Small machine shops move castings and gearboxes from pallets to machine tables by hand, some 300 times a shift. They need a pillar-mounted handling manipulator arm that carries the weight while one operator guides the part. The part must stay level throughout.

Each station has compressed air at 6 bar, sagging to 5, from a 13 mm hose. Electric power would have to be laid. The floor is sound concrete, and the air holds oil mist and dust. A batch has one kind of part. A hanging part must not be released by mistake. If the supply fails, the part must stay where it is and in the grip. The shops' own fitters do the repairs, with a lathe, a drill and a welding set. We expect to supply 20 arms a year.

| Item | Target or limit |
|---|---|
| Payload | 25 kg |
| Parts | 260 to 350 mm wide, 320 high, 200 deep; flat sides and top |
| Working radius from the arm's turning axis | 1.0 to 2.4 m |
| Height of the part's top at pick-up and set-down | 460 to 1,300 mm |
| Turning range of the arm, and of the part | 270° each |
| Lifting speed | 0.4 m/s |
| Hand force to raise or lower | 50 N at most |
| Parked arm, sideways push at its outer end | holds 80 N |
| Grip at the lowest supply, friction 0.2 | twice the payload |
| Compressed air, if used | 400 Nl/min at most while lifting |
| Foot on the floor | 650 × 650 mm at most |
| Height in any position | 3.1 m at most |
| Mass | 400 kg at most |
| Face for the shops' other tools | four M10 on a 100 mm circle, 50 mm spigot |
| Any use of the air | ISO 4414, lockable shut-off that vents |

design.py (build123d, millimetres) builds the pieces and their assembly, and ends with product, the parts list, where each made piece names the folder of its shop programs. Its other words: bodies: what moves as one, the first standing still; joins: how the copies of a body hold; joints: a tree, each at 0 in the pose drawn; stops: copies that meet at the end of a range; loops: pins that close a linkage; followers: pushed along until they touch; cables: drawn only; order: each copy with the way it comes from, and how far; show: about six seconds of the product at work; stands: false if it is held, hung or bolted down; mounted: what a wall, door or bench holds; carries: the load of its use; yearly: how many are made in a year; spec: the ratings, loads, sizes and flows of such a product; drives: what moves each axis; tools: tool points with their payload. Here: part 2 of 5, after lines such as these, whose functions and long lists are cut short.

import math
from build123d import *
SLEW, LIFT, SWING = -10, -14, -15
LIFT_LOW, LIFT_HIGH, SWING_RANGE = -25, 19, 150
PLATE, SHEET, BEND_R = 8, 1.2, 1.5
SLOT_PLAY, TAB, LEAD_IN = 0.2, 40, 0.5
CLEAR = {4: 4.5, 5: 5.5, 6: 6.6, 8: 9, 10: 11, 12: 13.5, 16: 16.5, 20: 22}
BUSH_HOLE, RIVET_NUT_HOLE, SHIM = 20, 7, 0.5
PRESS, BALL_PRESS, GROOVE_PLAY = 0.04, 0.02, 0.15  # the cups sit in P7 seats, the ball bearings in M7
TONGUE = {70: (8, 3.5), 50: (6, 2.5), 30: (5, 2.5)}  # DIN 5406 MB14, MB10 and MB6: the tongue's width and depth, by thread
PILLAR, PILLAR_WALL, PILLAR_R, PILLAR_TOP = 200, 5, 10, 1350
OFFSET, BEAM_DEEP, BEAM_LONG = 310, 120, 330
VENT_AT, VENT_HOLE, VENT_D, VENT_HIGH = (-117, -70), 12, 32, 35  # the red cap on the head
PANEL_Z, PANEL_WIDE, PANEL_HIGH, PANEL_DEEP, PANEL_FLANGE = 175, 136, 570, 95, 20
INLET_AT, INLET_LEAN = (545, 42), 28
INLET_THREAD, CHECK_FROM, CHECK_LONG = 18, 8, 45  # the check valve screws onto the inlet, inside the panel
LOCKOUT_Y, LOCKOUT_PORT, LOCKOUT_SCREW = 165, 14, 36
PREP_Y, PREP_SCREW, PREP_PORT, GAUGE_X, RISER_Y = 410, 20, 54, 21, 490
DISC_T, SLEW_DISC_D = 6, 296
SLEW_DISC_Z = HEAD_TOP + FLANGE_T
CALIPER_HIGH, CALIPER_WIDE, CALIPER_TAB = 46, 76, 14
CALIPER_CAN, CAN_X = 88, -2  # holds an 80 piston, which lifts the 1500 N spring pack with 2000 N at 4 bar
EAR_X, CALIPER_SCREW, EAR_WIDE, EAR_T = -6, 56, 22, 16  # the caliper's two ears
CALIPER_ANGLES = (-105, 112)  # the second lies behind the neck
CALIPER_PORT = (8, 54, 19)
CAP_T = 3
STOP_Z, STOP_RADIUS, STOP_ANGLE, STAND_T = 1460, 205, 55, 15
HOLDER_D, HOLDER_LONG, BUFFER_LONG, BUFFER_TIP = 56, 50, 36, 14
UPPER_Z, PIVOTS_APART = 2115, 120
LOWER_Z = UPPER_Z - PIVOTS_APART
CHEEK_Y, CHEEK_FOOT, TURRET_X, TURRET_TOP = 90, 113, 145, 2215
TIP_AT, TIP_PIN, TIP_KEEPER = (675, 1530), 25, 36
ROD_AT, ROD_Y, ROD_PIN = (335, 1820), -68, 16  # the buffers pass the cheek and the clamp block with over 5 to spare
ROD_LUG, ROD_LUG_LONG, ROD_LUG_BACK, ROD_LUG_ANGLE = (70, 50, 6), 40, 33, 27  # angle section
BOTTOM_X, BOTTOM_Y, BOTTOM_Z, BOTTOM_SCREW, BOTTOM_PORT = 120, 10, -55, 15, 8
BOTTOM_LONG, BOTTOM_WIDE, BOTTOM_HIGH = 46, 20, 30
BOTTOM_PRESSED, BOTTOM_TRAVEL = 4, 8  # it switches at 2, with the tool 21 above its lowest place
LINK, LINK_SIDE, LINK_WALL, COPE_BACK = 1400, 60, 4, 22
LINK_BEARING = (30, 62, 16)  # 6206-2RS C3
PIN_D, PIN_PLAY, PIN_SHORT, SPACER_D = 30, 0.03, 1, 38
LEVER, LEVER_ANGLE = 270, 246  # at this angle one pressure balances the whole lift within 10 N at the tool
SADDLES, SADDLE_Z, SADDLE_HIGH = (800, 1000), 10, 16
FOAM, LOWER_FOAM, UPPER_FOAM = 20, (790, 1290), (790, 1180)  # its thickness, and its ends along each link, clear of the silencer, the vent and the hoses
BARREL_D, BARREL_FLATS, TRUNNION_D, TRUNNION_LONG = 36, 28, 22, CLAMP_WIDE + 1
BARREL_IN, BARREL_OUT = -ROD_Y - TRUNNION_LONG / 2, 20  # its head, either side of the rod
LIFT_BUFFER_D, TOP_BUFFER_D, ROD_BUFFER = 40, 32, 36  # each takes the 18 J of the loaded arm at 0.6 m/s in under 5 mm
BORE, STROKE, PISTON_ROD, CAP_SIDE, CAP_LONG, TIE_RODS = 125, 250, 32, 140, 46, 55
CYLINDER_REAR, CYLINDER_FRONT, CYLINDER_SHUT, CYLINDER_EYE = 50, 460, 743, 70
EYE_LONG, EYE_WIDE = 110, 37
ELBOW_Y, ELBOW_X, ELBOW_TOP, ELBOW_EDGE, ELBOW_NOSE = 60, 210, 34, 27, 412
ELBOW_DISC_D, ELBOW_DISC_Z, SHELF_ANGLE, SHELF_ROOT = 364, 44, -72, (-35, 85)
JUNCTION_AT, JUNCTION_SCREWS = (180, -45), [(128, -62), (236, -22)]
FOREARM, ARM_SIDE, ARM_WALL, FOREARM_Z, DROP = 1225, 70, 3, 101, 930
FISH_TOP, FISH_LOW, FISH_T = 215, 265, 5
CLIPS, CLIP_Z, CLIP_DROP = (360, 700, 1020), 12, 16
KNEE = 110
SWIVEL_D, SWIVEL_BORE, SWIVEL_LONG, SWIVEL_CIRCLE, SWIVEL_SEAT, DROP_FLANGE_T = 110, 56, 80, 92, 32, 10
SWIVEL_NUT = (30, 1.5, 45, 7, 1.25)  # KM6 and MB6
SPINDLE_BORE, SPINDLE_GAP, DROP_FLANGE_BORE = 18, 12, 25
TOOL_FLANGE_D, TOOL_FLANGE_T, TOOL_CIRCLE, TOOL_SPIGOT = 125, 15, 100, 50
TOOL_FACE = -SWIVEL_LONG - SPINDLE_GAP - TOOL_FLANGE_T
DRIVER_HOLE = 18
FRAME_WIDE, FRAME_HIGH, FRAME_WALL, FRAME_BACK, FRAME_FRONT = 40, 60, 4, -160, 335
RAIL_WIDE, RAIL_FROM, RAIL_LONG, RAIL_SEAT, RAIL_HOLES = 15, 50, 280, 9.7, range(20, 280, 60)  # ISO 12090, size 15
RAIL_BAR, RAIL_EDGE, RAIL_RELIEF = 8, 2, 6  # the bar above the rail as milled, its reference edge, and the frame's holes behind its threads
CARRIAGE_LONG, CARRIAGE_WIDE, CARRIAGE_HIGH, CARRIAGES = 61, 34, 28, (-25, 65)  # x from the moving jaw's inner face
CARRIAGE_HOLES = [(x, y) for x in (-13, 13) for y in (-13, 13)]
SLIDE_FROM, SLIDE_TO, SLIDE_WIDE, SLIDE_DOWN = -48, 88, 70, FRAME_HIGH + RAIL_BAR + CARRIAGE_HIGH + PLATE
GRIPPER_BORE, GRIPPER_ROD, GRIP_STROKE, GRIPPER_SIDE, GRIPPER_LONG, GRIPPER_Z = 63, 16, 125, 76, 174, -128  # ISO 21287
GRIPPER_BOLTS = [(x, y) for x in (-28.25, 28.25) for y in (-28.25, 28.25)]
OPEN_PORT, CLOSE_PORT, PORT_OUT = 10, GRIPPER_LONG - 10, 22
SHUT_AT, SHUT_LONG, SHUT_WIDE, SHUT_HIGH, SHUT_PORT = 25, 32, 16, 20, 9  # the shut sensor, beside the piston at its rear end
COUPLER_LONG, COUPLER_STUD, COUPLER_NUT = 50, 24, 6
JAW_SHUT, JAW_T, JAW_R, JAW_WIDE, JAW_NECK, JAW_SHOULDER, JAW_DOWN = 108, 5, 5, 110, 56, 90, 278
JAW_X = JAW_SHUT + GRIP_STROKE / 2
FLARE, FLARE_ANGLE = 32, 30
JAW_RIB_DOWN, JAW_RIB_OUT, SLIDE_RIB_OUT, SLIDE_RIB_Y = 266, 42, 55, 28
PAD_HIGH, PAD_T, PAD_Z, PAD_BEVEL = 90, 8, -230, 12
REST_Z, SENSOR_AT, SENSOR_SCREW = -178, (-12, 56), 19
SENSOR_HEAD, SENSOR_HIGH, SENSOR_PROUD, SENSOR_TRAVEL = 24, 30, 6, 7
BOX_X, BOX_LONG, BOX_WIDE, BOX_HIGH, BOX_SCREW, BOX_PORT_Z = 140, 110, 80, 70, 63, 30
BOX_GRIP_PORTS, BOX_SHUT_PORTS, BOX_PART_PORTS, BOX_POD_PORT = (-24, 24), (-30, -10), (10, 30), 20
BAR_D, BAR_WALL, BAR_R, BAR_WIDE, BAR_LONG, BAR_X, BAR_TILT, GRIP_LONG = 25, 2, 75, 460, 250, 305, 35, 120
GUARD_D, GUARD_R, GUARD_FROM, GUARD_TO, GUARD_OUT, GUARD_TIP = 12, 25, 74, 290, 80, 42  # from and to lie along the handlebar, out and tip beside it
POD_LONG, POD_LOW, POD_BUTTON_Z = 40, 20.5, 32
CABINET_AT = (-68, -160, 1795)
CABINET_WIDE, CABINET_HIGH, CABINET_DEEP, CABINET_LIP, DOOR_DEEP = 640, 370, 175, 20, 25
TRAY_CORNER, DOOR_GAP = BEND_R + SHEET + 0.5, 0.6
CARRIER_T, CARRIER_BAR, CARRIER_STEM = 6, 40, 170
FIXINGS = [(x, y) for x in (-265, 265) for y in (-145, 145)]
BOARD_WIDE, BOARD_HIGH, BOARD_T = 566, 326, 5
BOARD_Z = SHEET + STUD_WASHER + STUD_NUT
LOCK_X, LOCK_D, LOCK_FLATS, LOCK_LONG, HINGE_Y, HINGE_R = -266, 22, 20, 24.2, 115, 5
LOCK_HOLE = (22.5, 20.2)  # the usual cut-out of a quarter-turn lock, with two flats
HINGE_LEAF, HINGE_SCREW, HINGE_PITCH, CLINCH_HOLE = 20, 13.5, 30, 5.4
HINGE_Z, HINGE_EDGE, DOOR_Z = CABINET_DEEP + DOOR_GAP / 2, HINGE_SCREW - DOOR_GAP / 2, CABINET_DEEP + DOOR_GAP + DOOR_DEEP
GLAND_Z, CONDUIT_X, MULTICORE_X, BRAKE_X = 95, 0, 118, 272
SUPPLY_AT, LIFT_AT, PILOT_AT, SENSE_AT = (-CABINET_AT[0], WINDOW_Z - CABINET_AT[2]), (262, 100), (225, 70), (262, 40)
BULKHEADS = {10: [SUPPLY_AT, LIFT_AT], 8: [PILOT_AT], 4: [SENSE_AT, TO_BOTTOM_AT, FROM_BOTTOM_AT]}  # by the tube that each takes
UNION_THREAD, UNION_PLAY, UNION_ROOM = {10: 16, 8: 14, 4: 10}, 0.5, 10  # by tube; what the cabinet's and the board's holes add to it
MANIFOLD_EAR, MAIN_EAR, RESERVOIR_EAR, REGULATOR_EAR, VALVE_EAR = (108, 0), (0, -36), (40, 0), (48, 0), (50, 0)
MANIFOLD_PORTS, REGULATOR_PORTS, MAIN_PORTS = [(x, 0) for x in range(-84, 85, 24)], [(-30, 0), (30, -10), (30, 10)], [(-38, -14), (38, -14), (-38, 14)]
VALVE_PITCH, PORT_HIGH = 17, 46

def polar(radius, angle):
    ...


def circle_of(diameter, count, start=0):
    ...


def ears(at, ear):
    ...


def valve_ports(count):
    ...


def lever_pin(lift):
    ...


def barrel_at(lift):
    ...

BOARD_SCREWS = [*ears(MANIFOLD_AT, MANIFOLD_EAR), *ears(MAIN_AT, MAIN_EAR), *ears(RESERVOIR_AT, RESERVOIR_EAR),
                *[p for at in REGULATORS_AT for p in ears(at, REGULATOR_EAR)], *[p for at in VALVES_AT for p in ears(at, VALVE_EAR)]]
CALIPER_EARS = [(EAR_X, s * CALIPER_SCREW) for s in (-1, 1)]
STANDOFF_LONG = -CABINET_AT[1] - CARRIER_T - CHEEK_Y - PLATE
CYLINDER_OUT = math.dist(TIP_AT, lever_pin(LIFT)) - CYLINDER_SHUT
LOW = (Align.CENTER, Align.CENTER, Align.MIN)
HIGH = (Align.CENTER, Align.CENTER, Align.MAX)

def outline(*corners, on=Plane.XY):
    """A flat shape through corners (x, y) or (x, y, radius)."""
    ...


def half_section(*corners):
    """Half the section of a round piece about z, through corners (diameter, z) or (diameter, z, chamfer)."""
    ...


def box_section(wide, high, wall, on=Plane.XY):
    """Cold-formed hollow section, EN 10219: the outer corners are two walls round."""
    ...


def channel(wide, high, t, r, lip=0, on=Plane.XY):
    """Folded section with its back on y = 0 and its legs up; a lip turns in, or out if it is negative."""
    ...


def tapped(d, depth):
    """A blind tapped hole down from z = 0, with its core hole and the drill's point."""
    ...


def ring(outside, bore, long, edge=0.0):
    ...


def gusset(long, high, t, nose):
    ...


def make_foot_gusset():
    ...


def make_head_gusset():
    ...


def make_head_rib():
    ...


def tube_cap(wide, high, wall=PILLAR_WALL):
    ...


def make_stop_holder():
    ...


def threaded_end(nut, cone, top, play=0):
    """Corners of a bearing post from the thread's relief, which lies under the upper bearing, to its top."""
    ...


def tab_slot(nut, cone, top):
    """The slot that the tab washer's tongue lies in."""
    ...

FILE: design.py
def make_drop_arm():
    with BuildPart() as piece:
        extrude(box_section(ARM_SIDE, ARM_SIDE, ARM_WALL, Plane.XY.offset(-DROP)), DROP + ARM_SIDE)
        split(bisect_by=Plane((0, 0, 0), z_dir=(1, 0, -1)))
    return piece.part


def make_knee_gusset():
    return gusset(KNEE, KNEE, FISH_T, 10)


def make_drop_flange():
    spigot = LINK_BEARING[1] - 0.15
    with BuildPart() as piece:
        revolve(half_section((DROP_FLANGE_BORE, -3, 1), (spigot, -3, 0.5), (spigot, 0), (SWIVEL_D, 0, 0.5), (SWIVEL_D, DROP_FLANGE_T, 1), (DROP_FLANGE_BORE, DROP_FLANGE_T, 1)), Axis.Z)
        with Locations(*circle_of(SWIVEL_CIRCLE, 4)):
            Hole(CLEAR[8] / 2)
    return piece.part


def make_swivel_housing():
    seat, wide = LINK_BEARING[1] - BALL_PRESS, LINK_BEARING[2]
    lower = wide - SWIVEL_LONG + GROOVE_PLAY  # the tool hangs on the upper bearing alone
    with BuildPart() as piece:
        revolve(half_section((seat, -SWIVEL_LONG, 1), (SWIVEL_D, -SWIVEL_LONG, 1), (SWIVEL_D, 0, 1), (seat, 0, 1), (seat, -SWIVEL_SEAT), (SWIVEL_BORE, -SWIVEL_SEAT),
                             (SWIVEL_BORE, lower), (seat, lower)), Axis.Z)
        with Locations(*circle_of(SWIVEL_CIRCLE, 4), Pos(-SWIVEL_CIRCLE / 2, 0, -SWIVEL_LONG) * Rot(180, 0, 0)):
            add(tapped(8, 20), mode=Mode.SUBTRACT)
    return piece.part


SPINDLE_CONE, SPINDLE_TOP = LINK_BEARING[2] - SWIVEL_SEAT, -5


def make_spindle():
    """Ends in the tool flange: four M10 on a 100 circle, spigot 50."""
    back, spigot = TOOL_FACE + TOOL_FLANGE_T, TOOL_SPIGOT - 0.1
    with BuildPart() as piece:
        revolve(half_section((SPINDLE_BORE, TOOL_FACE - 4, 1), (spigot, TOOL_FACE - 4, 1), (spigot, TOOL_FACE), (TOOL_FLANGE_D, TOOL_FACE, 1), (TOOL_FLANGE_D, back, 1), (SPACER_D, back),
                             (SPACER_D, -SWIVEL_LONG, 0.5), (LINK_BEARING[0], -SWIVEL_LONG), *threaded_end(SWIVEL_NUT, SPINDLE_CONE, SPINDLE_TOP), (SPINDLE_BORE, SPINDLE_TOP, 0.5)), Axis.Z)
        add(tab_slot(SWIVEL_NUT, SPINDLE_CONE, SPINDLE_TOP), mode=Mode.SUBTRACT)
        with Locations(*circle_of(TOOL_CIRCLE, 4, 45)):
            Hole(10 / 2)
        with Locations((SWIVEL_CIRCLE / 2, 0)):
            Hole(8 / 2)
    return piece.part


# Tool

def make_tool_plate():
    """Lies under the tool flange."""
    with BuildPart() as piece:
        Cylinder(TOOL_FLANGE_D / 2, PLATE, align=LOW)
        Hole((TOOL_SPIGOT + SLOT_PLAY) / 2)
        with Locations(*circle_of(TOOL_CIRCLE, 4, 45)):
            Hole(CLEAR[10] / 2)
    return piece.part


def make_tool_frame():
    """Box section with the rail bar under it; the multicore runs inside it from the spindle to the control box."""
    with BuildPart() as piece:
        extrude(box_section(FRAME_WIDE, FRAME_HIGH, FRAME_WALL, Plane((FRAME_BACK, 0, -FRAME_HIGH / 2), (0, 1, 0), (1, 0, 0))), FRAME_FRONT - FRAME_BACK)
        with Locations((0, 0), (BOX_X, 0)):
            Hole(BUSH_HOLE / 2, 3 * FRAME_WALL)
        with Locations((BOX_X - BOX_SCREW, 0), (BOX_X + BOX_SCREW, 0)):
            Hole(5 / 2, 2 * FRAME_WALL)
        with Locations(*[(RAIL_FROM + x, 0, -FRAME_HIGH) for x in RAIL_HOLES]):
            Hole(RAIL_RELIEF / 2, 2 * FRAME_WALL)
    return piece.part


def make_rail_bar():
    """Welded under the frame, then milled to the rail's seat and reference edge; z runs from the frame to the rail."""
    half, edge, top = FRAME_WIDE / 2, -RAIL_WIDE / 2, RAIL_BAR + RAIL_EDGE
    with BuildPart() as piece:
        extrude(outline((-half, 0), (half, 0), (half, RAIL_BAR), (edge, RAIL_BAR), (edge, top), (-half, top), on=Plane.YZ), RAIL_LONG)
        with Locations(*[(x, 0) for x in RAIL_HOLES]):
            Hole(4 / 2)
    return piece.part


def make_frame_cap():
    return tube_cap(FRAME_WIDE, FRAME_HIGH, FRAME_WALL)


def jaw_plate(top):
    """x runs down from the frame's top, and z outward; the tip flares, to steer the part in."""
    out, up = polar(FLARE, FLARE_ANGLE)
    back, over = polar(JAW_T, 90 + FLARE_ANGLE)
    heel = JAW_T * math.tan(math.radians(FLARE_ANGLE / 2))
    with BuildPart() as piece:
        extrude(outline((top, 0), (JAW_DOWN, 0, JAW_R + JAW_T), (JAW_DOWN + out, up), (JAW_DOWN + out + back, up + over), (JAW_DOWN - heel, JAW_T, JAW_R), (top, JAW_T), on=Plane.XZ),
                JAW_WIDE / 2, both=True)
    return piece.part


def jaw_shoulders():
    """The two corners that are cut off the fixed jaw."""
    return [outline((-JAW_T, s * JAW_NECK / 2), (JAW_SHOULDER, s * JAW_WIDE / 2), (-JAW_T, s * JAW_WIDE / 2)) for s in (-1, 1)]


def make_fixed_jaw():
    with BuildPart() as piece:
        add(jaw_plate(-JAW_T))
        for corner in jaw_shoulders():
            extrude(corner, JAW_T, dir=(0, 0, 1), mode=Mode.SUBTRACT)
        with Locations(*[(x - GRIPPER_Z, y) for x, y in GRIPPER_BOLTS]):
            Hole(CLEAR[8] / 2)
    return piece.part


def make_moving_jaw():
    with BuildPart() as piece:
        add(jaw_plate(SLIDE_DOWN))
        with Locations((-GRIPPER_Z, 0)):
            Hole(CLEAR[12] / 2)
    return piece.part


def make_jaw_rib():
    """Behind the fixed jaw; y runs down from the frame's top."""
    with BuildPart() as piece:
        extrude(outline((0, 0), (12, 0, 4), (JAW_RIB_OUT, FRAME_HIGH, 30), (JAW_RIB_OUT, -GRIPPER_Z + 15, 30), (10, JAW_RIB_DOWN, 4), (0, JAW_RIB_DOWN)), JAW_T)
    return piece.part


def make_slide_rib():
    return gusset(SLIDE_RIB_OUT, JAW_RIB_DOWN - SLIDE_DOWN, JAW_T, 10)


def make_slide_plate():
    """The moving jaw hangs under it, and its two carriages take the clamping moment of 180 N m; their seat is milled after welding."""
    with BuildPart() as piece:
        with BuildSketch(), Locations((SLIDE_FROM, 0)):
            RectangleRounded(SLIDE_TO - SLIDE_FROM, SLIDE_WIDE, 8, align=(Align.MIN, Align.CENTER))
        extrude(amount=PLATE)
        with Locations(*[(x, 0) for x in CARRIAGES]), Locations(*CARRIAGE_HOLES):
            Hole(CLEAR[4] / 2)
    return piece.part


def make_part_rest():
    """Lands on the part's top, which any part within the range brings under the plunger; it shields the cylinder and the part valve."""
    x, y = SENSOR_AT
    nose, near, far = x + SENSOR_SCREW + 10, y - 20, y + 20
    with BuildPart() as piece:
        extrude(outline((FRAME_BACK, -GRIPPER_SIDE / 2), (nose, near, 8), (nose, far, 8), (x - SENSOR_SCREW - 10, far, 30), (FRAME_BACK, JAW_WIDE / 2 - JAW_T)), JAW_T)
        with Locations(SENSOR_AT):
            Hole(SENSOR_HEAD / 2 + 0.5)
            with GridLocations(2 * SENSOR_SCREW, 0, 2, 1):
                Hole(4 / 2)
        with Locations(polar(TOOL_CIRCLE / 2, 135)):
            Hole(DRIVER_HOLE / 2)  # for a flange screw and its driver
    return piece.part


PAD_SECTION = [(-PAD_HIGH / 2, 0), (PAD_HIGH / 2, 0), (PAD_HIGH / 2, 1), (PAD_HIGH / 2 - PAD_BEVEL, PAD_T), (-PAD_HIGH / 2, PAD_T)]


def make_jaw_pad():
    """A length of rubber strip, along z; its bevel carries on the jaw's flare."""
    with BuildPart() as piece:
        extrude(outline(*PAD_SECTION), JAW_WIDE / 2, both=True)
    return piece.part


def make_handlebar():
    with BuildPart() as piece:
        with BuildLine():
            FilletPolyline((BAR_LONG, -BAR_WIDE / 2), (0, -BAR_WIDE / 2), (0, BAR_WIDE / 2), (BAR_LONG, BAR_WIDE / 2), radius=BAR_R)
        with BuildSketch(Plane((BAR_LONG, -BAR_WIDE / 2, 0), z_dir=(-1, 0, 0))):
            Circle(BAR_D / 2)
            Circle(BAR_D / 2 - BAR_WALL, mode=Mode.SUBTRACT)
        sweep()
    return piece.part


def make_hand_guard():
    """A bow outside one grip, coped to the handlebar; its tip leaves room for the pod and the grip to slide on."""
    y = BAR_WIDE / 2
    root = y + BAR_D / 2 - BAR_WALL + 0.25  # inside the bar's wall, which then cuts the cope
    with BuildPart() as piece:
        with BuildLine():
            FilletPolyline((GUARD_FROM, root), (GUARD_FROM, y + GUARD_OUT), (GUARD_TO, y + GUARD_OUT), (GUARD_TO, y + GUARD_TIP), radius=GUARD_R)
        with BuildSketch(Plane((GUARD_FROM, root, 0), z_dir=(0, 1, 0))):
            Circle(GUARD_D / 2)
        sweep()
        add(make_handlebar(), mode=Mode.SUBTRACT)
    return piece.part


# Cabinet

HINGE_HOLES = [y + s * HINGE_PITCH / 2 for y in (-HINGE_Y, HINGE_Y) for s in (-1, 1)]
GLAND_HOLES = [(CONDUIT_X, 1, 32.5), (MULTICORE_X, 1, 20.5), (BRAKE_X, -1, 20.5)]  # x, top or bottom, diameter


def make_cabinet():
    """Back and both sides in one fold; the right side takes the hinges."""
    with BuildPart() as piece:
        extrude(channel(CABINET_WIDE, CABINET_DEEP, SHEET, BEND_R, CABINET_LIP, Plane.XZ), CABINET_HIGH / 2, both=True)
        with Locations(*FIXINGS):
            Hole(CLEAR[6] / 2, 2 * SHEET)
        for size, places in BULKHEADS.items():
            with Locations(*places):
                Hole((UNION_THREAD[size] + UNION_PLAY) / 2, 2 * SHEET)
        with Locations(Plane.YZ.offset(CABINET_WIDE / 2)), Locations(*[(y, CABINET_DEEP - HINGE_EDGE) for y in HINGE_HOLES]):
            Hole(CLINCH_HOLE / 2, 2 * SHEET)
    return piece.part


def cabinet_end(side):
    """Welded into the top (1) or the bottom (-1) of the fold; y runs from the back to the door."""
    wall = SHEET + SLOT_PLAY / 2
    x, lip = CABINET_WIDE / 2 - wall, CABINET_WIDE / 2 - CABINET_LIP - SLOT_PLAY / 2
    right = [(x, wall, BEND_R), (x, CABINET_DEEP - wall, BEND_R), (lip, CABINET_DEEP - wall), (lip, CABINET_DEEP)]
    with BuildPart() as piece:
        extrude(outline(*right, *[(-c[0], *c[1:]) for c in reversed(right)]), SHEET)
        for across, _, d in [hole for hole in GLAND_HOLES if hole[1] == side]:
            with Locations((across, GLAND_Z)):
                Hole(d / 2)
    return piece.part


def make_cabinet_top():
    return cabinet_end(1)


def make_cabinet_bottom():
    return cabinet_end(-1)


def double_d(d, flats):
    with BuildSketch() as shape:
        Circle(d / 2)
        Rectangle(flats, d, mode=Mode.INTERSECT)
    return shape.sketch


def make_door():
    """Folded tray with relieved corners."""
    with BuildPart() as piece:
        extrude(channel(CABINET_WIDE, DOOR_DEEP, SHEET, BEND_R, on=Plane.XZ), CABINET_HIGH / 2 - TRAY_CORNER, both=True)
        extrude(channel(CABINET_HIGH, DOOR_DEEP, SHEET, BEND_R, on=Plane.YZ), CABINET_WIDE / 2 - TRAY_CORNER, both=True)
        with Locations(Plane.YZ.offset(CABINET_WIDE / 2)), Locations(*[(y, DOOR_DEEP - HINGE_EDGE) for y in HINGE_HOLES]):
            Hole(CLINCH_HOLE / 2, 2 * SHEET)
        extrude(Pos(LOCK_X, 0) * double_d(*LOCK_HOLE), SHEET, mode=Mode.SUBTRACT)
    return piece.part


def make_lock_cam():
    with BuildPart() as piece:
        with BuildSketch():
            with Locations((-18, 0)):
                SlotCenterToCenter(36, 20)
            Rectangle(8.2, 8.2, mode=Mode.SUBTRACT)
        extrude(amount=CAP_T)
    return piece.part


def make_carrier():
    """H-shaped plate behind the cabinet."""
    x, y, stem = FIXINGS[-1][0] + 25, FIXINGS[-1][1], SUPPLY_AT[0]
    bar, half = CARRIER_BAR / 2, CARRIER_STEM / 2
    upper = [(stem + half, y - bar, 20), (x, y - bar, 8), (x, y + bar, 8), (-x, y + bar, 8), (-x, y - bar, 8), (stem - half, y - bar, 20)]
    with BuildPart() as piece:
        with BuildSketch():
            add(outline(*upper, *[(c[0], -c[1], c[2]) for c in reversed(upper)]))
            with Locations(SUPPLY_AT):
                SlotOverall(150, 70, rotation=90, mode=Mode.SUBTRACT)
        extrude(amount=CARRIER_T)
        with Locations(*FIXINGS):
            Hole(6 / 2)
    return piece.part


def make_standoff():
    with BuildPart() as piece:
        revolve(half_section((0, 0), (20, 0, 0.5), (20, STANDOFF_LONG, 0.5), (0, STANDOFF_LONG)), Axis.Z)
        with Locations((0, 0, STANDOFF_LONG)):
            add(tapped(8, 18), mode=Mode.SUBTRACT)
    return piece.part


def make_valve_board():
    with BuildPart() as piece:
        with BuildSketch():
            RectangleRounded(BOARD_WIDE, BOARD_HIGH, 8)
        extrude(amount=BOARD_T)
        with Locations(*FIXINGS):
            Hole(CLEAR[6] / 2)
        for size, places in BULKHEADS.items():
            with Locations(*places):
                Hole((UNION_THREAD[size] + UNION_ROOM) / 2)
        with Locations(*BOARD_SCREWS):
            Hole(4 / 2)
    return piece.part


# Standard parts

ACROSS = {5: 8, 6: 10, 8: 13, 10: 16, 12: 18, 16: 24, 20: 30, 22: 27, 27: 41, 32: 38}


def hexagon(across, z=0):
    with BuildSketch(Plane.XY.offset(z)) as shape:
        RegularPolygon(across / 2, 6, major_radius=False)
    return shape.sketch


def cap_screw(d, long):
    head, key = {4: (7, 3), 5: (8.5, 4), 6: (10, 5), 8: (13, 6), 10: (16, 8), 12: (18, 10)}[d]
    with BuildPart() as piece:
        revolve(half_section((0, -long), (d, -long, 0.6), (d, 0), (head, 0), (head, d, d / 10), (0, d)), Axis.Z)
        extrude(hexagon(key, d), -0.55 * d, mode=Mode.SUBTRACT)
    return piece.part


def button_screw(d, long):
    head, high, key = {5: (9.5, 2.75, 3), 6: (10.5, 3.3, 4), 10: (17.5, 5.5, 6)}[d]
    with BuildPart() as piece:
        revolve(half_section((0, -long), (d, -long, 0.6), (d, 0), (head, 0), (head, 0.15 * high), (0.9 * head, 0.4 * high), (0.45 * head, high), (0, high)), Axis.Z)
        extrude(hexagon(key, high), -0.6 * high, mode=Mode.SUBTRACT)
    return piece.part


def countersunk_screw():
    with BuildPart() as piece:
        revolve(half_section((0, -10), (4, -10, 0.4), (4, -2.48), (8.96, 0), (0, 0)), Axis.Z)
        extrude(hexagon(2.5), -1.8, mode=Mode.SUBTRACT)
    return piece.part


def set_screw():
    with BuildPart() as piece:
        revolve(half_section((0, -8), (6, -8, 0.6), (6, 0), (0, 0)), Axis.Z)
        extrude(hexagon(3), -3.1, mode=Mode.SUBTRACT)
    return piece.part


def clinch_nut():
    with BuildPart() as piece:
        revolve(half_section((4, -0.9), (CLINCH_HOLE, -0.9), (CLINCH_HOLE, 0), (7.9, 0), (7.9, 2), (4, 2)), Axis.Z)
    return piece.part


def hex_bolt(d, long):
    with BuildPart() as piece:
        revolve(half_section((0, -long), (d, -long, 0.6), (d, 0), (0, 0)), Axis.Z)
        extrude(hexagon(ACROSS[d]), {6: 4, 8: 5.3, 10: 6.4}[d])
    return piece.part


def nut(d, high, across=0):
    with BuildPart() as piece:
        extrude(hexagon(across or ACROSS[d]), high)
        Hole(d / 2)
    return piece.part


def nylon_nut(d, metal, high):
    with BuildPart() as piece:
        extrude(hexagon(ACROSS[d]), metal)
        Cone(0.47 * ACROSS[d], 0.4 * ACROSS[d], high, align=LOW)
        Hole(d / 2)
    return piece.part


def dome_nut():
    with BuildPart() as piece:
        extrude(hexagon(ACROSS[16]), 12.8)
        revolve(outline((0, 12.8), (11.4, 12.8), (11.4, 32, 11), (0, 32), on=Plane.XZ), Axis.Z)
        Cylinder(8, 20.6, align=LOW, mode=Mode.SUBTRACT)
    return piece.part


def stud(d, long):
    with BuildPart() as piece:
        revolve(half_section((0, -long), (d, -long, 0.6), (d, 0), (0, 0)), Axis.Z)
    return piece.part


def ball_bearing_inner():
    bore, _, wide = LINK_BEARING
    with BuildPart() as piece:
        add(ring(40, bore, wide, 0.5))
        with Locations((0, 0, wide / 2)):
            Torus(23, 4.8, mode=Mode.SUBTRACT)  # raceway
    return piece.part


def ball_bearing_outer():
    _, d, wide = LINK_BEARING
    with BuildPart() as piece:
        revolve(half_section((40.1, 0.6), (54, 0.6), (54, 0), (d, 0, 0.5), (d, wide, 0.5), (54, wide), (54, wide - 0.6), (40.1, wide - 0.6)), Axis.Z)
        with Locations((0, 0, wide / 2)):
            Torus(23, 4.76)  # balls
    return piece.part


def race(size, z):
    """Diameter of a tapered roller bearing's outer raceway, z above the cone's back face."""
    _, outside, wide, _, cup = size
    return outside - 6 - (z - wide + cup) / 2


def cone(size):
    bore, outside, wide, long, cup = size
    rib, front = bore + 0.4 * (outside - bore), wide - cup
    with BuildPart() as piece:
        revolve(half_section((bore, 0, 1.5), (rib, 0), (rib, 3), (race(size, front) - 0.1, front), (race(size, long - 1) - 0.1, long - 1), (bore + 10, long - 1), (bore + 10, long), (bore, long)), Axis.Z)
    return piece.part


def cup(size):
    _, outside, wide, _, long = size
    with BuildPart() as piece:
        revolve(half_section((race(size, wide - long), wide - long), (outside, wide - long), (outside, wide, 0.5), (race(size, wide), wide)), Axis.Z)
    return piece.part


def circlip(size):
    d, inside, t = size
    with BuildPart() as piece:
        with BuildSketch():
            Circle(d / 2)
            with Locations((1, 0)):
                Circle(inside / 2 + 1, mode=Mode.SUBTRACT)
            Rectangle(d, d / 8, align=(Align.MIN, Align.CENTER), mode=Mode.SUBTRACT)
        extrude(amount=t)
    return piece.part


def lip_seal(size):
    bore, outside, wide = size
    with BuildPart() as piece:
        revolve(half_section((bore + 3, 0), (outside, 0), (outside, wide), (outside - 4, wide), (outside - 4, 2), (bore + 6, 2), (bore + 4, wide - 1), (bore, wide - 2), (bore, wide - 3)), Axis.Z)
    return piece.part


def locknut(size):
    d, _, outside, high, _ = size
    with BuildPart() as piece:
        revolve(half_section((d, 0), (outside, 0, 2), (outside, high), (d, high)), Axis.Z)
        with PolarLocations(outside / 2, 4, 45):
            Box(5, 6, high, align=LOW, mode=Mode.SUBTRACT)
    return piece.part


def tab_washer(size):
    d, _, outside, _, t = size
    wide, deep = TONGUE[d]
    with BuildPart() as piece:
        with BuildSketch():
            Circle(outside / 2 - 3)
            with PolarLocations(outside / 2 - 2, 12, 15):
                Rectangle(8, 5)
            Circle(d / 2 + 0.1, mode=Mode.SUBTRACT)
            with Locations((d / 2, 0)):
                Rectangle(2 * deep, wide)
        extrude(amount=t)
    return piece.part


def hose_bush(wall):
    """Its four slit fingers snap behind the wall."""
    barb, end = -wall - 0.2, -wall - 3
    with BuildPart() as piece:
        revolve(half_section((18, end), (BUSH_HOLE - 0.8, end), (BUSH_HOLE + 0.8, barb), (BUSH_HOLE - 0.1, barb), (BUSH_HOLE - 0.1, 0), (26, 0), (26, 2, 1), (15, 2), (15, 0), (18, 0)), Axis.Z)
        with PolarLocations(BUSH_HOLE / 2, 4):
            Box(8, 6, -end, align=HIGH, mode=Mode.SUBTRACT)
    return piece.part


def grommet():
    with BuildPart() as piece:
        revolve(half_section((6.4, -PLATE - 2), (10, -PLATE - 2), (13, -PLATE), (10, -PLATE), (10, 0), (14, 0), (14, 1.5, 0.5), (6.4, 1.5)), Axis.Z)
    return piece.part


def vent_cap():
    foot, neck, hood = -PILLAR_WALL - 4, VENT_D - 8, VENT_HIGH - 15
    with BuildPart() as piece:
        revolve(half_section((7, foot), (VENT_HOLE - 1, foot), (VENT_HOLE + 2, -PILLAR_WALL), (VENT_HOLE, -PILLAR_WALL), (VENT_HOLE, 0), (neck, 0), (neck, hood), (VENT_D, hood),
                             (VENT_D, VENT_HIGH, 3), (0, VENT_HIGH), (0, hood), (7, hood)), Axis.Z)
        with Locations(Plane.XZ), Locations((0, hood - 3)):
            Hole(2)
    return piece.part


def rivet_nut():
    """Flush head, M5 from 3 to 12 below it."""
    with BuildPart() as piece:
        revolve(half_section((5, -12), (RIVET_NUT_HOLE, -12, 0.4), (RIVET_NUT_HOLE, 0), (5.6, 0), (5.6, -3), (5, -3)), Axis.Z)
    return piece.part


def dowel(d, long):
    with BuildPart() as piece:
        revolve(half_section((0, 0), (d, 0, d / 10), (d, long, d / 10), (0, long)), Axis.Z)
    return piece.part


def gland(d, bore):
    with BuildPart() as piece:
        revolve(half_section((0, -10), (d, -10), (d, 4), (d + 2, 4), (d + 2, 16, 2), (0, 16)), Axis.Z)
        extrude(hexagon(d + 6), 5)
        Hole(bore / 2)
    return piece.part


def inlet_elbow():
    """Bulkhead elbow with a hose tail along -y."""
    with BuildPart() as piece:
        revolve(half_section((0, -INLET_THREAD), (16, -INLET_THREAD), (16, 5), (24, 5), (24, 34, 2), (0, 34)), Axis.Z)
        extrude(hexagon(24), 6)
        with Locations(Pos(0, 0, 22) * Rot(90, 0, 0)):
            Cylinder(11, 40, align=LOW)
    return piece.part


def inlet_check_valve():
    """Its female thread opens at z = 0, and its push-in end lies up z."""
    with BuildPart() as piece:
        extrude(hexagon(22), CHECK_LONG - 15)
        Cylinder(9, CHECK_LONG, align=LOW)
        Cylinder(16 / 2, 12, align=LOW, mode=Mode.SUBTRACT)
    return piece.part


def cone_buffer():
    with BuildPart() as piece:
        revolve(half_section((0, -16), (10, -16), (10, 0), (48, 0), (48, 5), (BUFFER_TIP, BUFFER_LONG), (0, BUFFER_LONG)), Axis.Z)
    return piece.part


def rod_buffer(d):
    """Polyurethane between a steel foot, tapped M16, and a steel face that slides on the rod."""
    foot, face = 8, ROD_BUFFER - 3
    with BuildPart() as piece:
        revolve(half_section((16, 0), (d, 0, 0.5), (d, foot), (d - 2, foot), (d - 2, face), (d, face), (d, ROD_BUFFER, 0.5), (17, ROD_BUFFER), (17, foot), (16, foot)), Axis.Z)
    return piece.part


def caliper():
    """x outward from the disc's rim, z from its middle; the can on the mounting side holds the springs and the release piston, and has a port on each side."""
    x, y, z = CALIPER_PORT
    with BuildPart() as piece:
        extrude(outline((-28, -15, 4), (32, -15, 8), (32, 12, 4), (-28, 12), (-28, 6), (3, 6), (3, -6), (-28, -6), on=Plane.XZ), CALIPER_WIDE / 2, both=True)
        with Locations((CAN_X, 0)):
            add(revolve(half_section((0, 6), (CALIPER_CAN, 6), (CALIPER_CAN, CALIPER_HIGH, 6), (0, CALIPER_HIGH)), Axis.Z, mode=Mode.PRIVATE))
        with BuildSketch(Plane.XY.offset(CALIPER_HIGH)), Locations((EAR_X, 0)):
            SlotCenterToCenter(2 * CALIPER_SCREW, EAR_WIDE, rotation=90)
        extrude(amount=-EAR_T)
        with Locations(*[(-14, 0, s * (DISC_T / 2 + 2)) for s in (-1, 1)]):
            Box(24, 50, 2)  # pads, released
        with Locations(Pos(x, 0, z) * Rot(90, 0, 0)):
            Cylinder(5.5, 2 * y)
        with Locations(*[(*ear, CALIPER_HIGH) for ear in CALIPER_EARS]):
            Hole(8 / 2, 14)
    return piece.part


FRONT_PORT, REAR_PORT = CYLINDER_FRONT - CAP_LONG / 2, CYLINDER_REAR + CAP_LONG / 2
PISTON_FROM, PISTON_LONG = 110, 40


def cylinder_body():
    """z from the rear pivot toward the rod; ports on +x."""
    with BuildPart() as piece:
        extrude(outline((-25, -25, 24), (25, -25, 24), (32, 32), (-32, 32), on=Plane.XZ), CYLINDER_EYE / 2, both=True)
        for z, long, side in ((30, 20, CAP_SIDE - 4), (CYLINDER_REAR, CAP_LONG, CAP_SIDE), (CYLINDER_FRONT - CAP_LONG, CAP_LONG, CAP_SIDE)):
            with BuildSketch(Plane.XY.offset(z)):
                RectangleRounded(side, side, 12)
            extrude(amount=long)
        with Locations((0, 0, CYLINDER_REAR)):
            Cylinder(BORE / 2 + 4, CYLINDER_FRONT - CYLINDER_REAR, align=LOW)
            Cylinder(30, CYLINDER_FRONT - CYLINDER_REAR + 40, align=LOW)
            with GridLocations(2 * TIE_RODS, 2 * TIE_RODS, 2, 2):
                Cylinder(6, CYLINDER_FRONT - CYLINDER_REAR + 8, align=LOW)
        with Locations((0, 0, PISTON_FROM)):
            Cylinder(BORE / 2, STROKE + PISTON_LONG, align=LOW, mode=Mode.SUBTRACT)
            Cylinder(PISTON_ROD / 2 + 0.04, CYLINDER_FRONT, align=LOW, mode=Mode.SUBTRACT)
        with Locations(Plane.YZ.offset(CAP_SIDE / 2)), Locations((0, FRONT_PORT), (0, REAR_PORT)):
            Hole(21 / 2, 14)  # G1/2
        with Locations(Plane.XZ):
            Hole(TIP_PIN / 2 + 0.01, CYLINDER_EYE)
    return piece.part


ROD_SHOULDER = CYLINDER_SHUT - EYE_LONG - 14


def cylinder_rod():
    """As it stands when the cylinder is shut."""
    top = PISTON_FROM + PISTON_LONG
    with BuildPart() as piece:
        revolve(half_section((0, PISTON_FROM), (BORE - 0.1, PISTON_FROM, 1), (BORE - 0.1, top, 1), (PISTON_ROD, top), (PISTON_ROD, ROD_SHOULDER), (27, ROD_SHOULDER),
                             (27, ROD_SHOULDER + 54, 1), (0, ROD_SHOULDER + 54)), Axis.Z)
    return piece.part


def rod_end(bore, wide, head, long, thread, deep):
    """ISO 12240-4 rod end with a female thread; its eye lies along y and its shank down z."""
    with BuildPart() as piece:
        with Locations(Plane.XZ):
            Cylinder(head / 2, 0.7 * wide)
        revolve(half_section((0, -long), (1.5 * thread, -long), (1.5 * thread, -0.6 * long), (0.6 * wide, -0.4 * head), (0, -0.4 * head)), Axis.Z)
        with Locations(Plane.XZ):
            Sphere(0.87 * bore + 0.03, mode=Mode.SUBTRACT)
        with Locations((0, 0, -long)):
            Hole(thread / 2, deep)
    return piece.part


def rod_end_ball(bore, wide):
    with BuildPart() as piece:
        Sphere(0.87 * bore)
        Cylinder(bore, wide, mode=Mode.INTERSECT)
        Hole(bore / 2)
    return piece.part

BLOCK_OUT, BLOCK_Z, BLOCK_PORT, FUSE_LONG, ORIFICE_LONG, ORIFICE_D = 17, 12, 18, 44, 16, 0.3


def blocking_valve():
    """Banjo valve on a G1/2 stem; along x leave its G1/4 inlet, the pilot's tube, and the M5 port that senses the cylinder's side."""
    with BuildPart() as piece:
        Cylinder(21 / 2, 12, align=HIGH)
        Box(2 * BLOCK_OUT, 2 * BLOCK_PORT + 16, 22, align=LOW)
        fillet(piece.edges().filter_by(Axis.X).group_by(Axis.Z)[-1], 3)
        extrude(hexagon(24, 22), 3)
        with Locations(Plane.YZ.offset(BLOCK_OUT)):
            with Locations((BLOCK_PORT, BLOCK_Z)):
                Cylinder(13 / 2, 14, align=LOW)
            with Locations((-BLOCK_PORT, BLOCK_Z)):
                Hole(5 / 2, 7)
            with Locations((0, BLOCK_Z)):
                Hole(13.2 / 2, 10)
    return piece.part


def sensing_orifice():
    """Push-in fitting on an M5 stem; the orifice lies in the stem, where it stays if the tube or the fitting's head is torn off."""
    with BuildPart() as piece:
        Cylinder(5 / 2, 5, align=HIGH)
        extrude(hexagon(8), 6)
        Cylinder(3.9, ORIFICE_LONG, align=LOW)
        Hole(ORIFICE_D / 2)
        with Locations((0, 0, ORIFICE_LONG)):
            Hole(2.5 / 2, ORIFICE_LONG + 3)
    return piece.part


def overspeed_valve():
    """On a G1/4 stem, with a push-in end."""
    with BuildPart() as piece:
        revolve(half_section((0, -8), (13.2, -8), (13.2, 0), (18, 0), (18, FUSE_LONG - 8), (15, FUSE_LONG - 8), (15, FUSE_LONG), (0, FUSE_LONG)), Axis.Z)
        extrude(hexagon(19, 18), 14)
    return piece.part


def bottom_valve():
    """About its middle: the plunger on top, both tubes below, and two screws across."""
    top = BOTTOM_HIGH / 2
    with BuildPart() as piece:
        Box(BOTTOM_LONG, BOTTOM_WIDE, BOTTOM_HIGH)
        with Locations(*[(s * BOTTOM_PORT, 0, -top) for s in (-1, 1)]):
            Cylinder(4.5, 8, align=HIGH)
        Cylinder(4.05, top, align=LOW, mode=Mode.SUBTRACT)
        with Locations((0, 0, top - 6)):
            Cylinder(6, BOTTOM_TRAVEL + 4, align=HIGH, mode=Mode.SUBTRACT)
        with Locations(Plane.XZ), GridLocations(2 * BOTTOM_SCREW, 0, 2, 1):
            Hole(CLEAR[4] / 2)
    return piece.part


def bottom_plunger():
    """Free, as it stands while the link is off it."""
    collar, tip = BOTTOM_HIGH / 2 - 6, BOTTOM_PRESSED - BOTTOM_Z - LINK_SIDE / 2
    with BuildPart() as piece:
        revolve(outline((0, collar - 4), (5.95, collar - 4), (5.95, collar), (4, collar), (4, tip, 3), (0, tip), on=Plane.XZ), Axis.Z)
    return piece.part


def silencer():
    with BuildPart() as piece:
        revolve(half_section((0, -12), (21, -12), (21, 5), (22, 5), (17, 25, 2), (0, 25)), Axis.Z)
        extrude(hexagon(24), 6)
    return piece.part


def hose_saddle():
    """Twin clamp for the conduit and the multicore tube, which run along x."""
    with BuildPart() as piece:
        extrude(outline((-30, 0), (26, 0), (26, 27, 8), (6, 27), (-6, 27), (-6, 31), (-30, 31, 10), on=Plane.YZ), 10, both=True)
        with Locations(Plane.YZ):
            for y, d in ((-17, 22.4), (15, 14.4)):
                with Locations((y, SADDLE_HIGH)):
                    Hole(d / 2)
        Hole(CLEAR[5] / 2)
    return piece.part


def foam_channel(wide, legs, long):
    """Glued under a box section, along x; the section's underside is z = 0."""
    half, out = wide / 2, wide / 2 + FOAM
    with BuildPart() as piece:
        extrude(outline((-out, -FOAM, 10), (out, -FOAM, 10), (out, legs), (half, legs), (half, 0), (-half, 0), (-half, legs), (-out, legs), on=Plane.YZ), long)
    return piece.part


def foam_strip(high, long):
    with BuildPart() as piece:
        Box(long, FOAM, high, align=(Align.MIN, Align.MIN, Align.CENTER))
    return piece.part


def p_clip():
    with BuildPart() as piece:
        with Locations(Plane.YZ), Locations((CLIP_DROP, 8.5)):
            Cylinder(8.5, 14)
        with Locations((0, CLIP_DROP / 2 - 4, 0)):
            Box(14, CLIP_DROP + 8, 2, align=LOW)
        with Locations(Plane.YZ), Locations((CLIP_DROP, 8.5)):
            Hole(7.2)
        Hole(CLEAR[5] / 2)
    return piece.part


def junction_block():
    """Multi-tube junction; the conduit and the multicore come in along x, and it lies on z = 0."""
    with BuildPart() as piece:
        Box(130, 56, 44, align=LOW)
        fillet(piece.edges().filter_by(Axis.Z), 5)
        with Locations(Plane.YZ.offset(-65)):
            for y, d in ((-11, 30), (17, 20)):
                with Locations((y, 26)):
                    Cylinder(d / 2, 14, align=HIGH)
        with Locations(*[(x - JUNCTION_AT[0], JUNCTION_AT[1] - z) for x, z in JUNCTION_SCREWS]):
            Hole(CLEAR[5] / 2)
    return piece.part


def lockout_valve():
    with BuildPart() as piece:
        Box(2 * LOCKOUT_SCREW + 16, 30, 4, align=LOW)
        Box(54, 66, 62, align=LOW)
        with Locations(Pos(0, 0, 34) * Rot(-90, 0, 0)):
            Cylinder(17, 62, align=LOW)
            Cylinder(9, 45, align=HIGH)  # piped exhaust
            with Locations((0, 0, 62)):
                Box(14, 52, 26, align=LOW)  # handle, with the padlock's place
        with GridLocations(2 * LOCKOUT_PORT, 0, 2, 1):
            Cylinder(9, 28, align=HIGH)
        with GridLocations(2 * LOCKOUT_SCREW, 0, 2, 1):
            Hole(CLEAR[5] / 2)
    return piece.part


def air_preparation():
    """Filter-regulator with gauge and mist separator on one bracket."""
    with BuildPart() as piece:
        with Locations((0, 35, 0)):
            Box(64, 100, 3, align=LOW)
        with Locations((0, 0, 3)):
            Box(4 * GAUGE_X, 44, 55, align=LOW)
        with Locations(Pos(0, 0, 34) * Rot(90, 0, 0)):
            with GridLocations(2 * GAUGE_X, 0, 2, 1):
                Cylinder(19, 115, align=LOW)  # bowls
                Cylinder(5, 130, align=LOW)  # drains
            with Locations((GAUGE_X, 0, 0)):
                Cylinder(16, 62, align=HIGH)  # knob
            with GridLocations(2 * PREP_PORT, 0, 2, 1):
                Cylinder(9, 40)
        with Locations(Plane.YZ), Locations((0, 34)):
            Cylinder(8, 2 * PREP_PORT)
        with Locations((GAUGE_X, 0, 58)):
            Cylinder(19, 30, align=LOW)
        with Locations(*[(s * PREP_SCREW, 75, 0) for s in (-1, 1)]):
            Hole(CLEAR[5] / 2, 4)
    return piece.part


def board_unit(long, wide, high, ear, ports):
    """Body of a valve on a foot with two screw holes, its push-in fittings facing the door."""
    with BuildPart() as piece:
        Box(long, wide, high, align=LOW)
        fillet(piece.edges().filter_by(Axis.Z), 3)
        Box(2 * abs(ear[0]) + 14, 2 * abs(ear[1]) + 14, 4, align=LOW)
        with Locations(*ports):
            Cylinder(7.5, PORT_HIGH, align=LOW)
        with Locations(*ears((0, 0), ear)):
            Hole(CLEAR[4] / 2)
    return piece.part


def manifold():
    return board_unit(196, 30, 30, MANIFOLD_EAR, MANIFOLD_PORTS)


def pilot_valve(ports):
    return board_unit(84, 26, 32, VALVE_EAR, valve_ports(ports))


def bleed_valve():
    with BuildPart() as piece:
        add(pilot_valve(3))
        with Locations((33, 0, 32)):
            Cylinder(5, 10, align=LOW)
            with Locations((0, 0, 10)):
                Box(12, 40, 8, align=LOW)  # handle, with the padlock's place
        with Locations(Pos(-30, 0, 16) * Rot(-90, 0, 0)):
            Cylinder(5, 22, align=LOW)  # silencer
    return piece.part


def regulator():
    with BuildPart() as piece:
        add(board_unit(80, 42, 34, REGULATOR_EAR, REGULATOR_PORTS))
        with Locations((0, 0, 34)):
            Cylinder(20, 18, align=LOW)  # gauge
        with Locations(Pos(0, 0, 22) * Rot(-90, 0, 0)):
            Cylinder(11, 75, align=LOW)
            with Locations((0, 0, 60)):
                Cylinder(16, 22, align=LOW)  # knob
    return piece.part


def main_regulator():
    with BuildPart() as piece:
        add(board_unit(100, 56, 34, MAIN_EAR, MAIN_PORTS))
        with Locations((0, 0, 34)):
            Cylinder(26, 20, align=LOW)  # pilot diaphragm
    return piece.part


def reservoir():
    with BuildPart() as piece:
        add(board_unit(50, 60, 20, RESERVOIR_EAR, [(0, -72), (0, 72)]))
        with Locations(Pos(0, 0, 32) * Rot(90, 0, 0)):
            add(revolve(outline((0, -68), (28, -68, 18), (28, 68, 18), (0, 68), on=Plane.XZ), Axis.Z, mode=Mode.PRIVATE))
    return piece.part


def hinge_half(with_pin):
    """Half of a screw-on hinge along z; its leaf lies toward +y, and the pin's head keeps the other half on."""
    with BuildPart() as piece:
        Cylinder(HINGE_R, 24.9 + 0.1 * with_pin, align=LOW)
        with Locations((-HINGE_R, 0, 0)):
            Box(HINGE_R, HINGE_LEAF, 24.9, align=Align.MIN)
        with Locations((-HINGE_R, 1.5 * HINGE_R, 0)):
            Box(HINGE_R, HINGE_LEAF - 1.5 * HINGE_R, 50, align=Align.MIN)
        if with_pin:
            revolve(half_section((0, 0), (4.9, 0), (4.9, 50.1), (8, 50.1), (8, 51.5, 0.6), (0, 51.5)), Axis.Z)
        else:
            Hole(2.5)
        with Locations(Plane.YZ), Locations(*[(HINGE_SCREW, 25 + s * HINGE_PITCH / 2) for s in (-1, 1)]):
            CounterSinkHole(CLEAR[4] / 2, 4.6, counter_sink_angle=90)
    return piece.part


def lock_housing():
    with BuildPart() as piece:
        with BuildSketch():
            RectangleRounded(48, 36, 5)
        extrude(amount=6)
        extrude(double_d(LOCK_D, LOCK_FLATS), -LOCK_LONG - 3)
        Hole(7)
        with Locations((0, 0, 6)):
            Hole(10, 5)
    return piece.part


def lock_insert():
    end = -LOCK_LONG - 3
    with BuildPart() as piece:
        revolve(half_section((0, end), (13.9, end), (13.9, 1), (19.8, 1), (19.8, 3), (0, 3)), Axis.Z)
        with Locations((0, 0, 3)):
            Box(4, 14, 3, align=LOW)
        with Locations((0, 0, end)):
            Box(8, 8, CAP_T, align=HIGH)
            Hole(5 / 2, 10)
    return piece.part


GRIPPER_CHAMBER, GRIPPER_PISTON = 15, 20
COUPLER_Z = JAW_X - FRAME_BACK - COUPLER_LONG


def gripper_body():
    """z from its rear face toward the rod; ports on -x."""
    with BuildPart() as piece:
        with BuildSketch():
            RectangleRounded(GRIPPER_SIDE, GRIPPER_SIDE, 6)
        extrude(amount=GRIPPER_LONG)
        with Locations((0, 0, GRIPPER_CHAMBER)):
            Cylinder(GRIPPER_BORE / 2, GRIP_STROKE + GRIPPER_PISTON, align=LOW, mode=Mode.SUBTRACT)
            Cylinder(GRIPPER_ROD / 2 + 0.03, GRIPPER_LONG, align=LOW, mode=Mode.SUBTRACT)
        with Locations(Plane.YZ.offset(-GRIPPER_SIDE / 2)), Locations((0, OPEN_PORT), (0, CLOSE_PORT)):
            Hole(9.7 / 2, 6)  # G1/8
        with Locations(Plane.YZ.offset(GRIPPER_SIDE / 2)), Locations((0, SHUT_AT)):
            Hole(4 / 2, 6)
        with Locations(*GRIPPER_BOLTS):
            Hole(8 / 2, 16)
    return piece.part


def gripper_rod():
    """At half stroke."""
    low, shoulder = GRIPPER_CHAMBER + GRIP_STROKE / 2, COUPLER_Z - COUPLER_NUT
    top, piston = low + GRIPPER_PISTON, GRIPPER_BORE - 0.1
    with BuildPart() as piece:
        revolve(half_section((0, low), (piston, low, 1), (piston, top, 1), (GRIPPER_ROD, top), (GRIPPER_ROD, shoulder), (12, shoulder), (12, shoulder + 22, 0.6), (0, shoulder + 22)), Axis.Z)
    return piece.part


def shut_sensor():
    """Lies on the grip cylinder, along x, and feels the piston's magnet; its two tubes leave along +y."""
    with BuildPart() as piece:
        Box(SHUT_LONG, SHUT_WIDE, SHUT_HIGH, align=LOW)
        with Locations(*[Pos(s * SHUT_PORT, SHUT_WIDE / 2, SHUT_HIGH / 2) * Rot(-90, 0, 0) for s in (-1, 1)]):
            Cylinder(4.5, 8, align=LOW)
        Hole(CLEAR[4] / 2)
    return piece.part


def rod_coupler():
    """Floats, so that the rail guides the jaw and the rod only pulls."""
    end = COUPLER_LONG + COUPLER_STUD
    with BuildPart() as piece:
        revolve(half_section((0, 20), (12, 20), (12, 0), (19, 0), (19, 14), (30, 14, 1), (30, COUPLER_LONG, 1), (12, COUPLER_LONG), (12, end, 0.6), (0, end)), Axis.Z)
        extrude(hexagon(30, 24), 16)
    return piece.part


def rail_section(play=0.0):
    with BuildSketch(Plane.YZ) as shape:
        Rectangle(RAIL_WIDE + 2 * play, RAIL_WIDE + play, align=(Align.CENTER, Align.MIN))
        with Locations((-RAIL_WIDE / 2, 11), (RAIL_WIDE / 2, 11)):
            Circle(1.8 - play, mode=Mode.SUBTRACT)  # ball tracks
    return shape.sketch


def rail():
    """Along x, on z = 0."""
    with BuildPart() as piece:
        extrude(rail_section(), RAIL_LONG)
        with Locations(*[(x, 0, RAIL_WIDE) for x in RAIL_HOLES]):
            CounterBoreHole(CLEAR[4] / 2, 3.75, RAIL_WIDE - RAIL_SEAT)
    return piece.part


def carriage():
    """z from the rail's foot."""
    with BuildPart() as piece:
        with Locations((0, 0, CARRIAGE_HIGH)):
            Box(CARRIAGE_LONG - 20, CARRIAGE_WIDE, 24, align=HIGH)
        with Locations((0, 0, CARRIAGE_HIGH - 1)):
            Box(CARRIAGE_LONG, CARRIAGE_WIDE - 1, 23, align=HIGH)  # end caps and seals
        extrude(rail_section(0.04), CARRIAGE_LONG, both=True, mode=Mode.SUBTRACT)
        with Locations(*[(x, y, CARRIAGE_HIGH) for x, y in CARRIAGE_HOLES]):
            Hole(4 / 2, 5)
    return piece.part


def port_fitting(d, side):
    """On a G1/8 stem: the main tube enters its end, and the pilot's tube its side, at that angle."""
    with BuildPart() as piece:
        Cylinder(9.7 / 2, 5.5, align=HIGH)
        Cylinder(d / 2, PORT_OUT, align=LOW)
        extrude(hexagon(d), 5)
        with Locations(Rot(0, 0, side) * Pos(0, 0, 13) * Rot(0, 90, 0)):
            Cylinder(4.5, 16, align=LOW)
    return piece.part


def part_valve():
    """Stands on the part rest, with its two tubes on top."""
    with BuildPart() as piece:
        Box(2 * SENSOR_SCREW + 12, 30, SENSOR_HIGH, align=LOW)
        with Locations((-8, 0, SENSOR_HIGH), (8, 0, SENSOR_HIGH)):
            Cylinder(4.5, 8, align=LOW)
        Cylinder(SENSOR_HEAD / 2 + 0.5, SENSOR_TRAVEL, align=LOW, mode=Mode.SUBTRACT)
        Cylinder(3.05, 12, align=LOW, mode=Mode.SUBTRACT)
        with Locations((0, 0, 12)):
            Cylinder(5, SENSOR_TRAVEL + 5, align=LOW, mode=Mode.SUBTRACT)
        with GridLocations(2 * SENSOR_SCREW, 0, 2, 1):
            Hole(CLEAR[4] / 2)
    return piece.part


def part_plunger():
    """Its cone rises inside the rest's hole, so that an edge which meets it sideways pushes it in."""
    with BuildPart() as piece:
        revolve(half_section((0, -JAW_T - SENSOR_PROUD), (2, -JAW_T - SENSOR_PROUD), (SENSOR_HEAD, 0.5 - JAW_T), (SENSOR_HEAD, -1), (6, -1), (6, 12), (9.9, 12), (9.9, 17), (0, 17)), Axis.Z)
    return piece.part


def control_box():
    """The two-hand blocks, the gripper's valve and throttles, the clamp valve and the load memory, with the start and park buttons on top; the multicore enters from below, through a collar that lines the frame's hole."""
    with BuildPart() as piece:
        Box(2 * BOX_SCREW + 14, FRAME_WIDE - 16, 5, align=LOW)
        Box(BOX_LONG, BOX_WIDE, BOX_HIGH, align=LOW)
        fillet(piece.edges().filter_by(Axis.Z), 4)
        with Locations((0, 0, -FRAME_WALL - 2)):
            add(ring(BUSH_HOLE - 0.6, 14.4, FRAME_WALL + 2))
        with Locations((25, -20, BOX_HIGH), (25, 20, BOX_HIGH)):
            Cylinder(11, 8, align=LOW)
        with Locations(Plane.XZ):
            with Locations(*[(x, BOX_PORT_Z) for x in BOX_GRIP_PORTS]):
                Cylinder(6, BOX_WIDE / 2 + 10, align=LOW)
            with Locations(*[(x, BOX_PORT_Z) for x in BOX_SHUT_PORTS + BOX_PART_PORTS]):
                Cylinder(4.5, BOX_WIDE / 2 + 10, align=HIGH)
        with Locations(Plane.YZ), Locations((-BOX_POD_PORT, BOX_PORT_Z), (BOX_POD_PORT, BOX_PORT_Z)):
            Cylinder(8, BOX_LONG / 2 + 10, align=LOW)
        with GridLocations(2 * BOX_SCREW, 0, 2, 1):
            Hole(CLEAR[5] / 2)
    return piece.part


def thumb_pod():
    """On the bar, which runs along x toward the hand: grip and shrouded release face the thumb, and stop is on top."""
    top = POD_BUTTON_Z + 13
    with BuildPart() as piece:
        extrude(outline((-18, -POD_LOW, 6), (18, -POD_LOW, 6), (28, 16), (28, top, 4), (-28, top, 4), (-28, 16), on=Plane.YZ), POD_LONG / 2, both=True)
        with Locations(Plane.YZ):
            Hole(BAR_D / 2 + 0.15)
            with Locations((0, POD_BUTTON_Z)):
                Cylinder(8, POD_LONG / 2 + 10, align=HIGH)
        with Locations(Plane.YZ.offset(POD_LONG / 2)):
            with Locations((14, POD_BUTTON_Z)):
                add(ring(22, 19, 8))
            with Locations((-14, POD_BUTTON_Z), (14, POD_BUTTON_Z)):
                Cylinder(8, 5, align=LOW)
        with Locations((0, 0, top)):
            add(revolve(half_section((0, 0), (16, 0), (16, 6), (30, 6), (30, 14, 3), (0, 14)), Axis.Z, mode=Mode.PRIVATE))
        with Locations((0, 0, -POD_LOW)):
            Hole(6 / 2, POD_LOW)
    return piece.part


def handle_grip():
    with BuildPart() as piece:
        revolve(outline((0, 0), (0, 4), (16, 4, 4), (16, 6 - GRIP_LONG), (20, 4 - GRIP_LONG), (20, -GRIP_LONG), (BAR_D / 2 - 0.4, -GRIP_LONG), (BAR_D / 2 - 0.4, 0), on=Plane.XZ), Axis.Z)
    return piece.part



def aimed(at, toward):
    """Frame at a pin of the turret, its z pointing at another."""
    return Pos(at[0], 0, at[1]) * Rot(0, math.degrees(math.atan2(toward[0] - at[0], toward[1] - at[1])), 0)


STAND, FLIP, ACROSS_X = Rot(90, 0, 0), Rot(180, 0, 0), Plane.YZ.location
HEAD = Pos(-OFFSET, 0, 0)
PANEL = Plane((-PILLAR / 2, 0, PANEL_Z), (0, -1, 0), (-1, 0, 0)).location
TURRET = HEAD * Rot(0, 0, SLEW)
FIXED_STOP, MOVING_STOP = (TURRET * Rot(0, 0, STOP_ANGLE + a) * Pos(STOP_RADIUS, 0, STOP_Z) for a in (180, 0))
RING = TURRET * Pos(0, 0, STOP_Z) * Rot(0, 0, STOP_ANGLE - 90)
SLEW_CALIPERS = [TURRET * Rot(0, 0, a) * Pos(SLEW_DISC_D / 2, 0, SLEW_DISC_Z + DISC_T / 2) for a in CALIPER_ANGLES]
UPPER, LOWER = (TURRET * Pos(0, 0, z) * Rot(0, -LIFT, 0) for z in (UPPER_Z, LOWER_Z))
LEVER_EYE = UPPER * Pos(polar(LEVER, LEVER_ANGLE)[0], 0, polar(LEVER, LEVER_ANGLE)[1])
CYLINDER = TURRET * aimed(TIP_AT, lever_pin(LIFT))
PISTON = CYLINDER * Pos(0, 0, CYLINDER_OUT)
BLOCK = CYLINDER * Pos(CAP_SIDE / 2, 0, FRONT_PORT) * Rot(0, 90, 0)
STOP_ROD = TURRET * Pos(0, ROD_Y, 0) * aimed(ROD_AT, barrel_at(LIFT))
ROD_FORK = TURRET * Pos(ROD_AT[0], ROD_LUG[1] - CHEEK_Y, ROD_AT[1])
BARREL = STOP_ROD * Pos(0, 0, math.dist(ROD_AT, barrel_at(LIFT)))
TRUNNION_END = BARREL * Pos(0, BARREL_IN + TRUNNION_LONG, 0) * Rot(-90, 0, 0)
LOW_BUFFER, HIGH_BUFFER = math.dist(ROD_AT, barrel_at(LIFT_LOW)) - BARREL_FLATS / 2 - ROD_BUFFER, math.dist(ROD_AT, barrel_at(LIFT_HIGH)) + BARREL_FLATS / 2 + ROD_BUFFER
BOTTOM = TURRET * Pos(0, 0, LOWER_Z) * Rot(0, -LIFT_LOW, 0) * Pos(BOTTOM_X, BOTTOM_Y, BOTTOM_Z)
ELBOW = TURRET * Pos(polar(LINK, LIFT)[0], 0, UPPER_Z + polar(LINK, LIFT)[1])
POST = ELBOW * Pos(ELBOW_X, 0, 0)
ELBOW_CALIPER = POST * Rot(0, 0, SHELF_ANGLE) * Pos(ELBOW_DISC_D / 2, 0, ELBOW_DISC_Z + DISC_T / 2) * FLIP
JUNCTION = ELBOW * Pos(JUNCTION_AT[0], ELBOW_Y + PLATE, JUNCTION_AT[1]) * Rot(-90, 0, 0)
HUB = POST * Rot(0, 0, SWING)
ARM = HUB * Pos(0, 0, FOREARM_Z)
SWIVEL = ARM * Pos(FOREARM, 0, -DROP - DROP_FLANGE_T)
TOOL = SWIVEL * Pos(0, 0, TOOL_FACE - PLATE)
FIXED_JAW, MOVING_JAW = (TOOL * Plane((x, 0, 0), (0, 0, -1), (s, 0, 0)).location for x, s in ((FRAME_BACK, -1), (JAW_X, 1)))
RAIL = TOOL * Pos(RAIL_FROM, 0, -FRAME_HIGH - RAIL_BAR) * FLIP
SLIDE = TOOL * Pos(JAW_X, 0, -SLIDE_DOWN)
GRIPPER = TOOL * Pos(FRAME_BACK, 0, GRIPPER_Z) * ACROSS_X
SENSOR = TOOL * Pos(*SENSOR_AT, REST_Z + JAW_T)
SHUT_SENSOR = TOOL * Plane((FRAME_BACK + SHUT_AT, GRIPPER_SIDE / 2, GRIPPER_Z), (-1, 0, 0), (0, 1, 0)).location
BAR = TOOL * Pos(BAR_X, 0, BAR_D / 2) * Rot(0, -BAR_TILT, 0)
PODS = [BAR * Pos(BAR_LONG - GRIP_LONG - POD_LONG / 2 - 2, s * BAR_WIDE / 2) for s in (-1, 1)]
CABINET = TURRET * Pos(*CABINET_AT) * STAND
BOARD = CABINET * Pos(0, 0, BOARD_Z + BOARD_T)
LOCK = CABINET * Pos(LOCK_X, 0, DOOR_Z)
HINGES = [CABINET * Pos(CABINET_WIDE / 2 + HINGE_R, s * HINGE_Y, HINGE_Z) * Rot(-90, 0, 0) for s in (-1, 1)]
INLET = PANEL * Pos(PANEL_WIDE / 2, *INLET_AT) * Rot(-INLET_LEAN, 0, 0) * Rot(0, 90, 0)
LOCKOUT = PANEL * Pos(0, LOCKOUT_Y, PANEL_DEEP)
GLANDS = [CABINET * Pos(x, s * CABINET_HIGH / 2, GLAND_Z) * Rot(-90 * s, 0, 0) for x, s, _ in GLAND_HOLES]
TURRET_PIVOTS, ELBOW_PIVOTS = [TURRET * Pos(0, 0, z) for z in (UPPER_Z, LOWER_Z)], [ELBOW, ELBOW * Pos(0, 0, -PIVOTS_APART)]
SIDES = (-1, 1)  # near, far


def beside(s, y, t):
    """Place of an upright plate of thickness t on side s, with its inner face y from the middle."""
    return Pos(0, -y if s < 0 else y + t, 0) * STAND


def outward(s, y, x=0, z=0):
    """Place on side s, y from the middle, with its own z pointing outward."""
    return Pos(x, s * y, z) * Rot(-90 * s, 0, 0)


if __name__ == "__main__":
    foot_gusset, head_gusset, head_rib, stop_holder = make_foot_gusset(), make_head_gusset(), make_head_rib(), make_stop_holder()
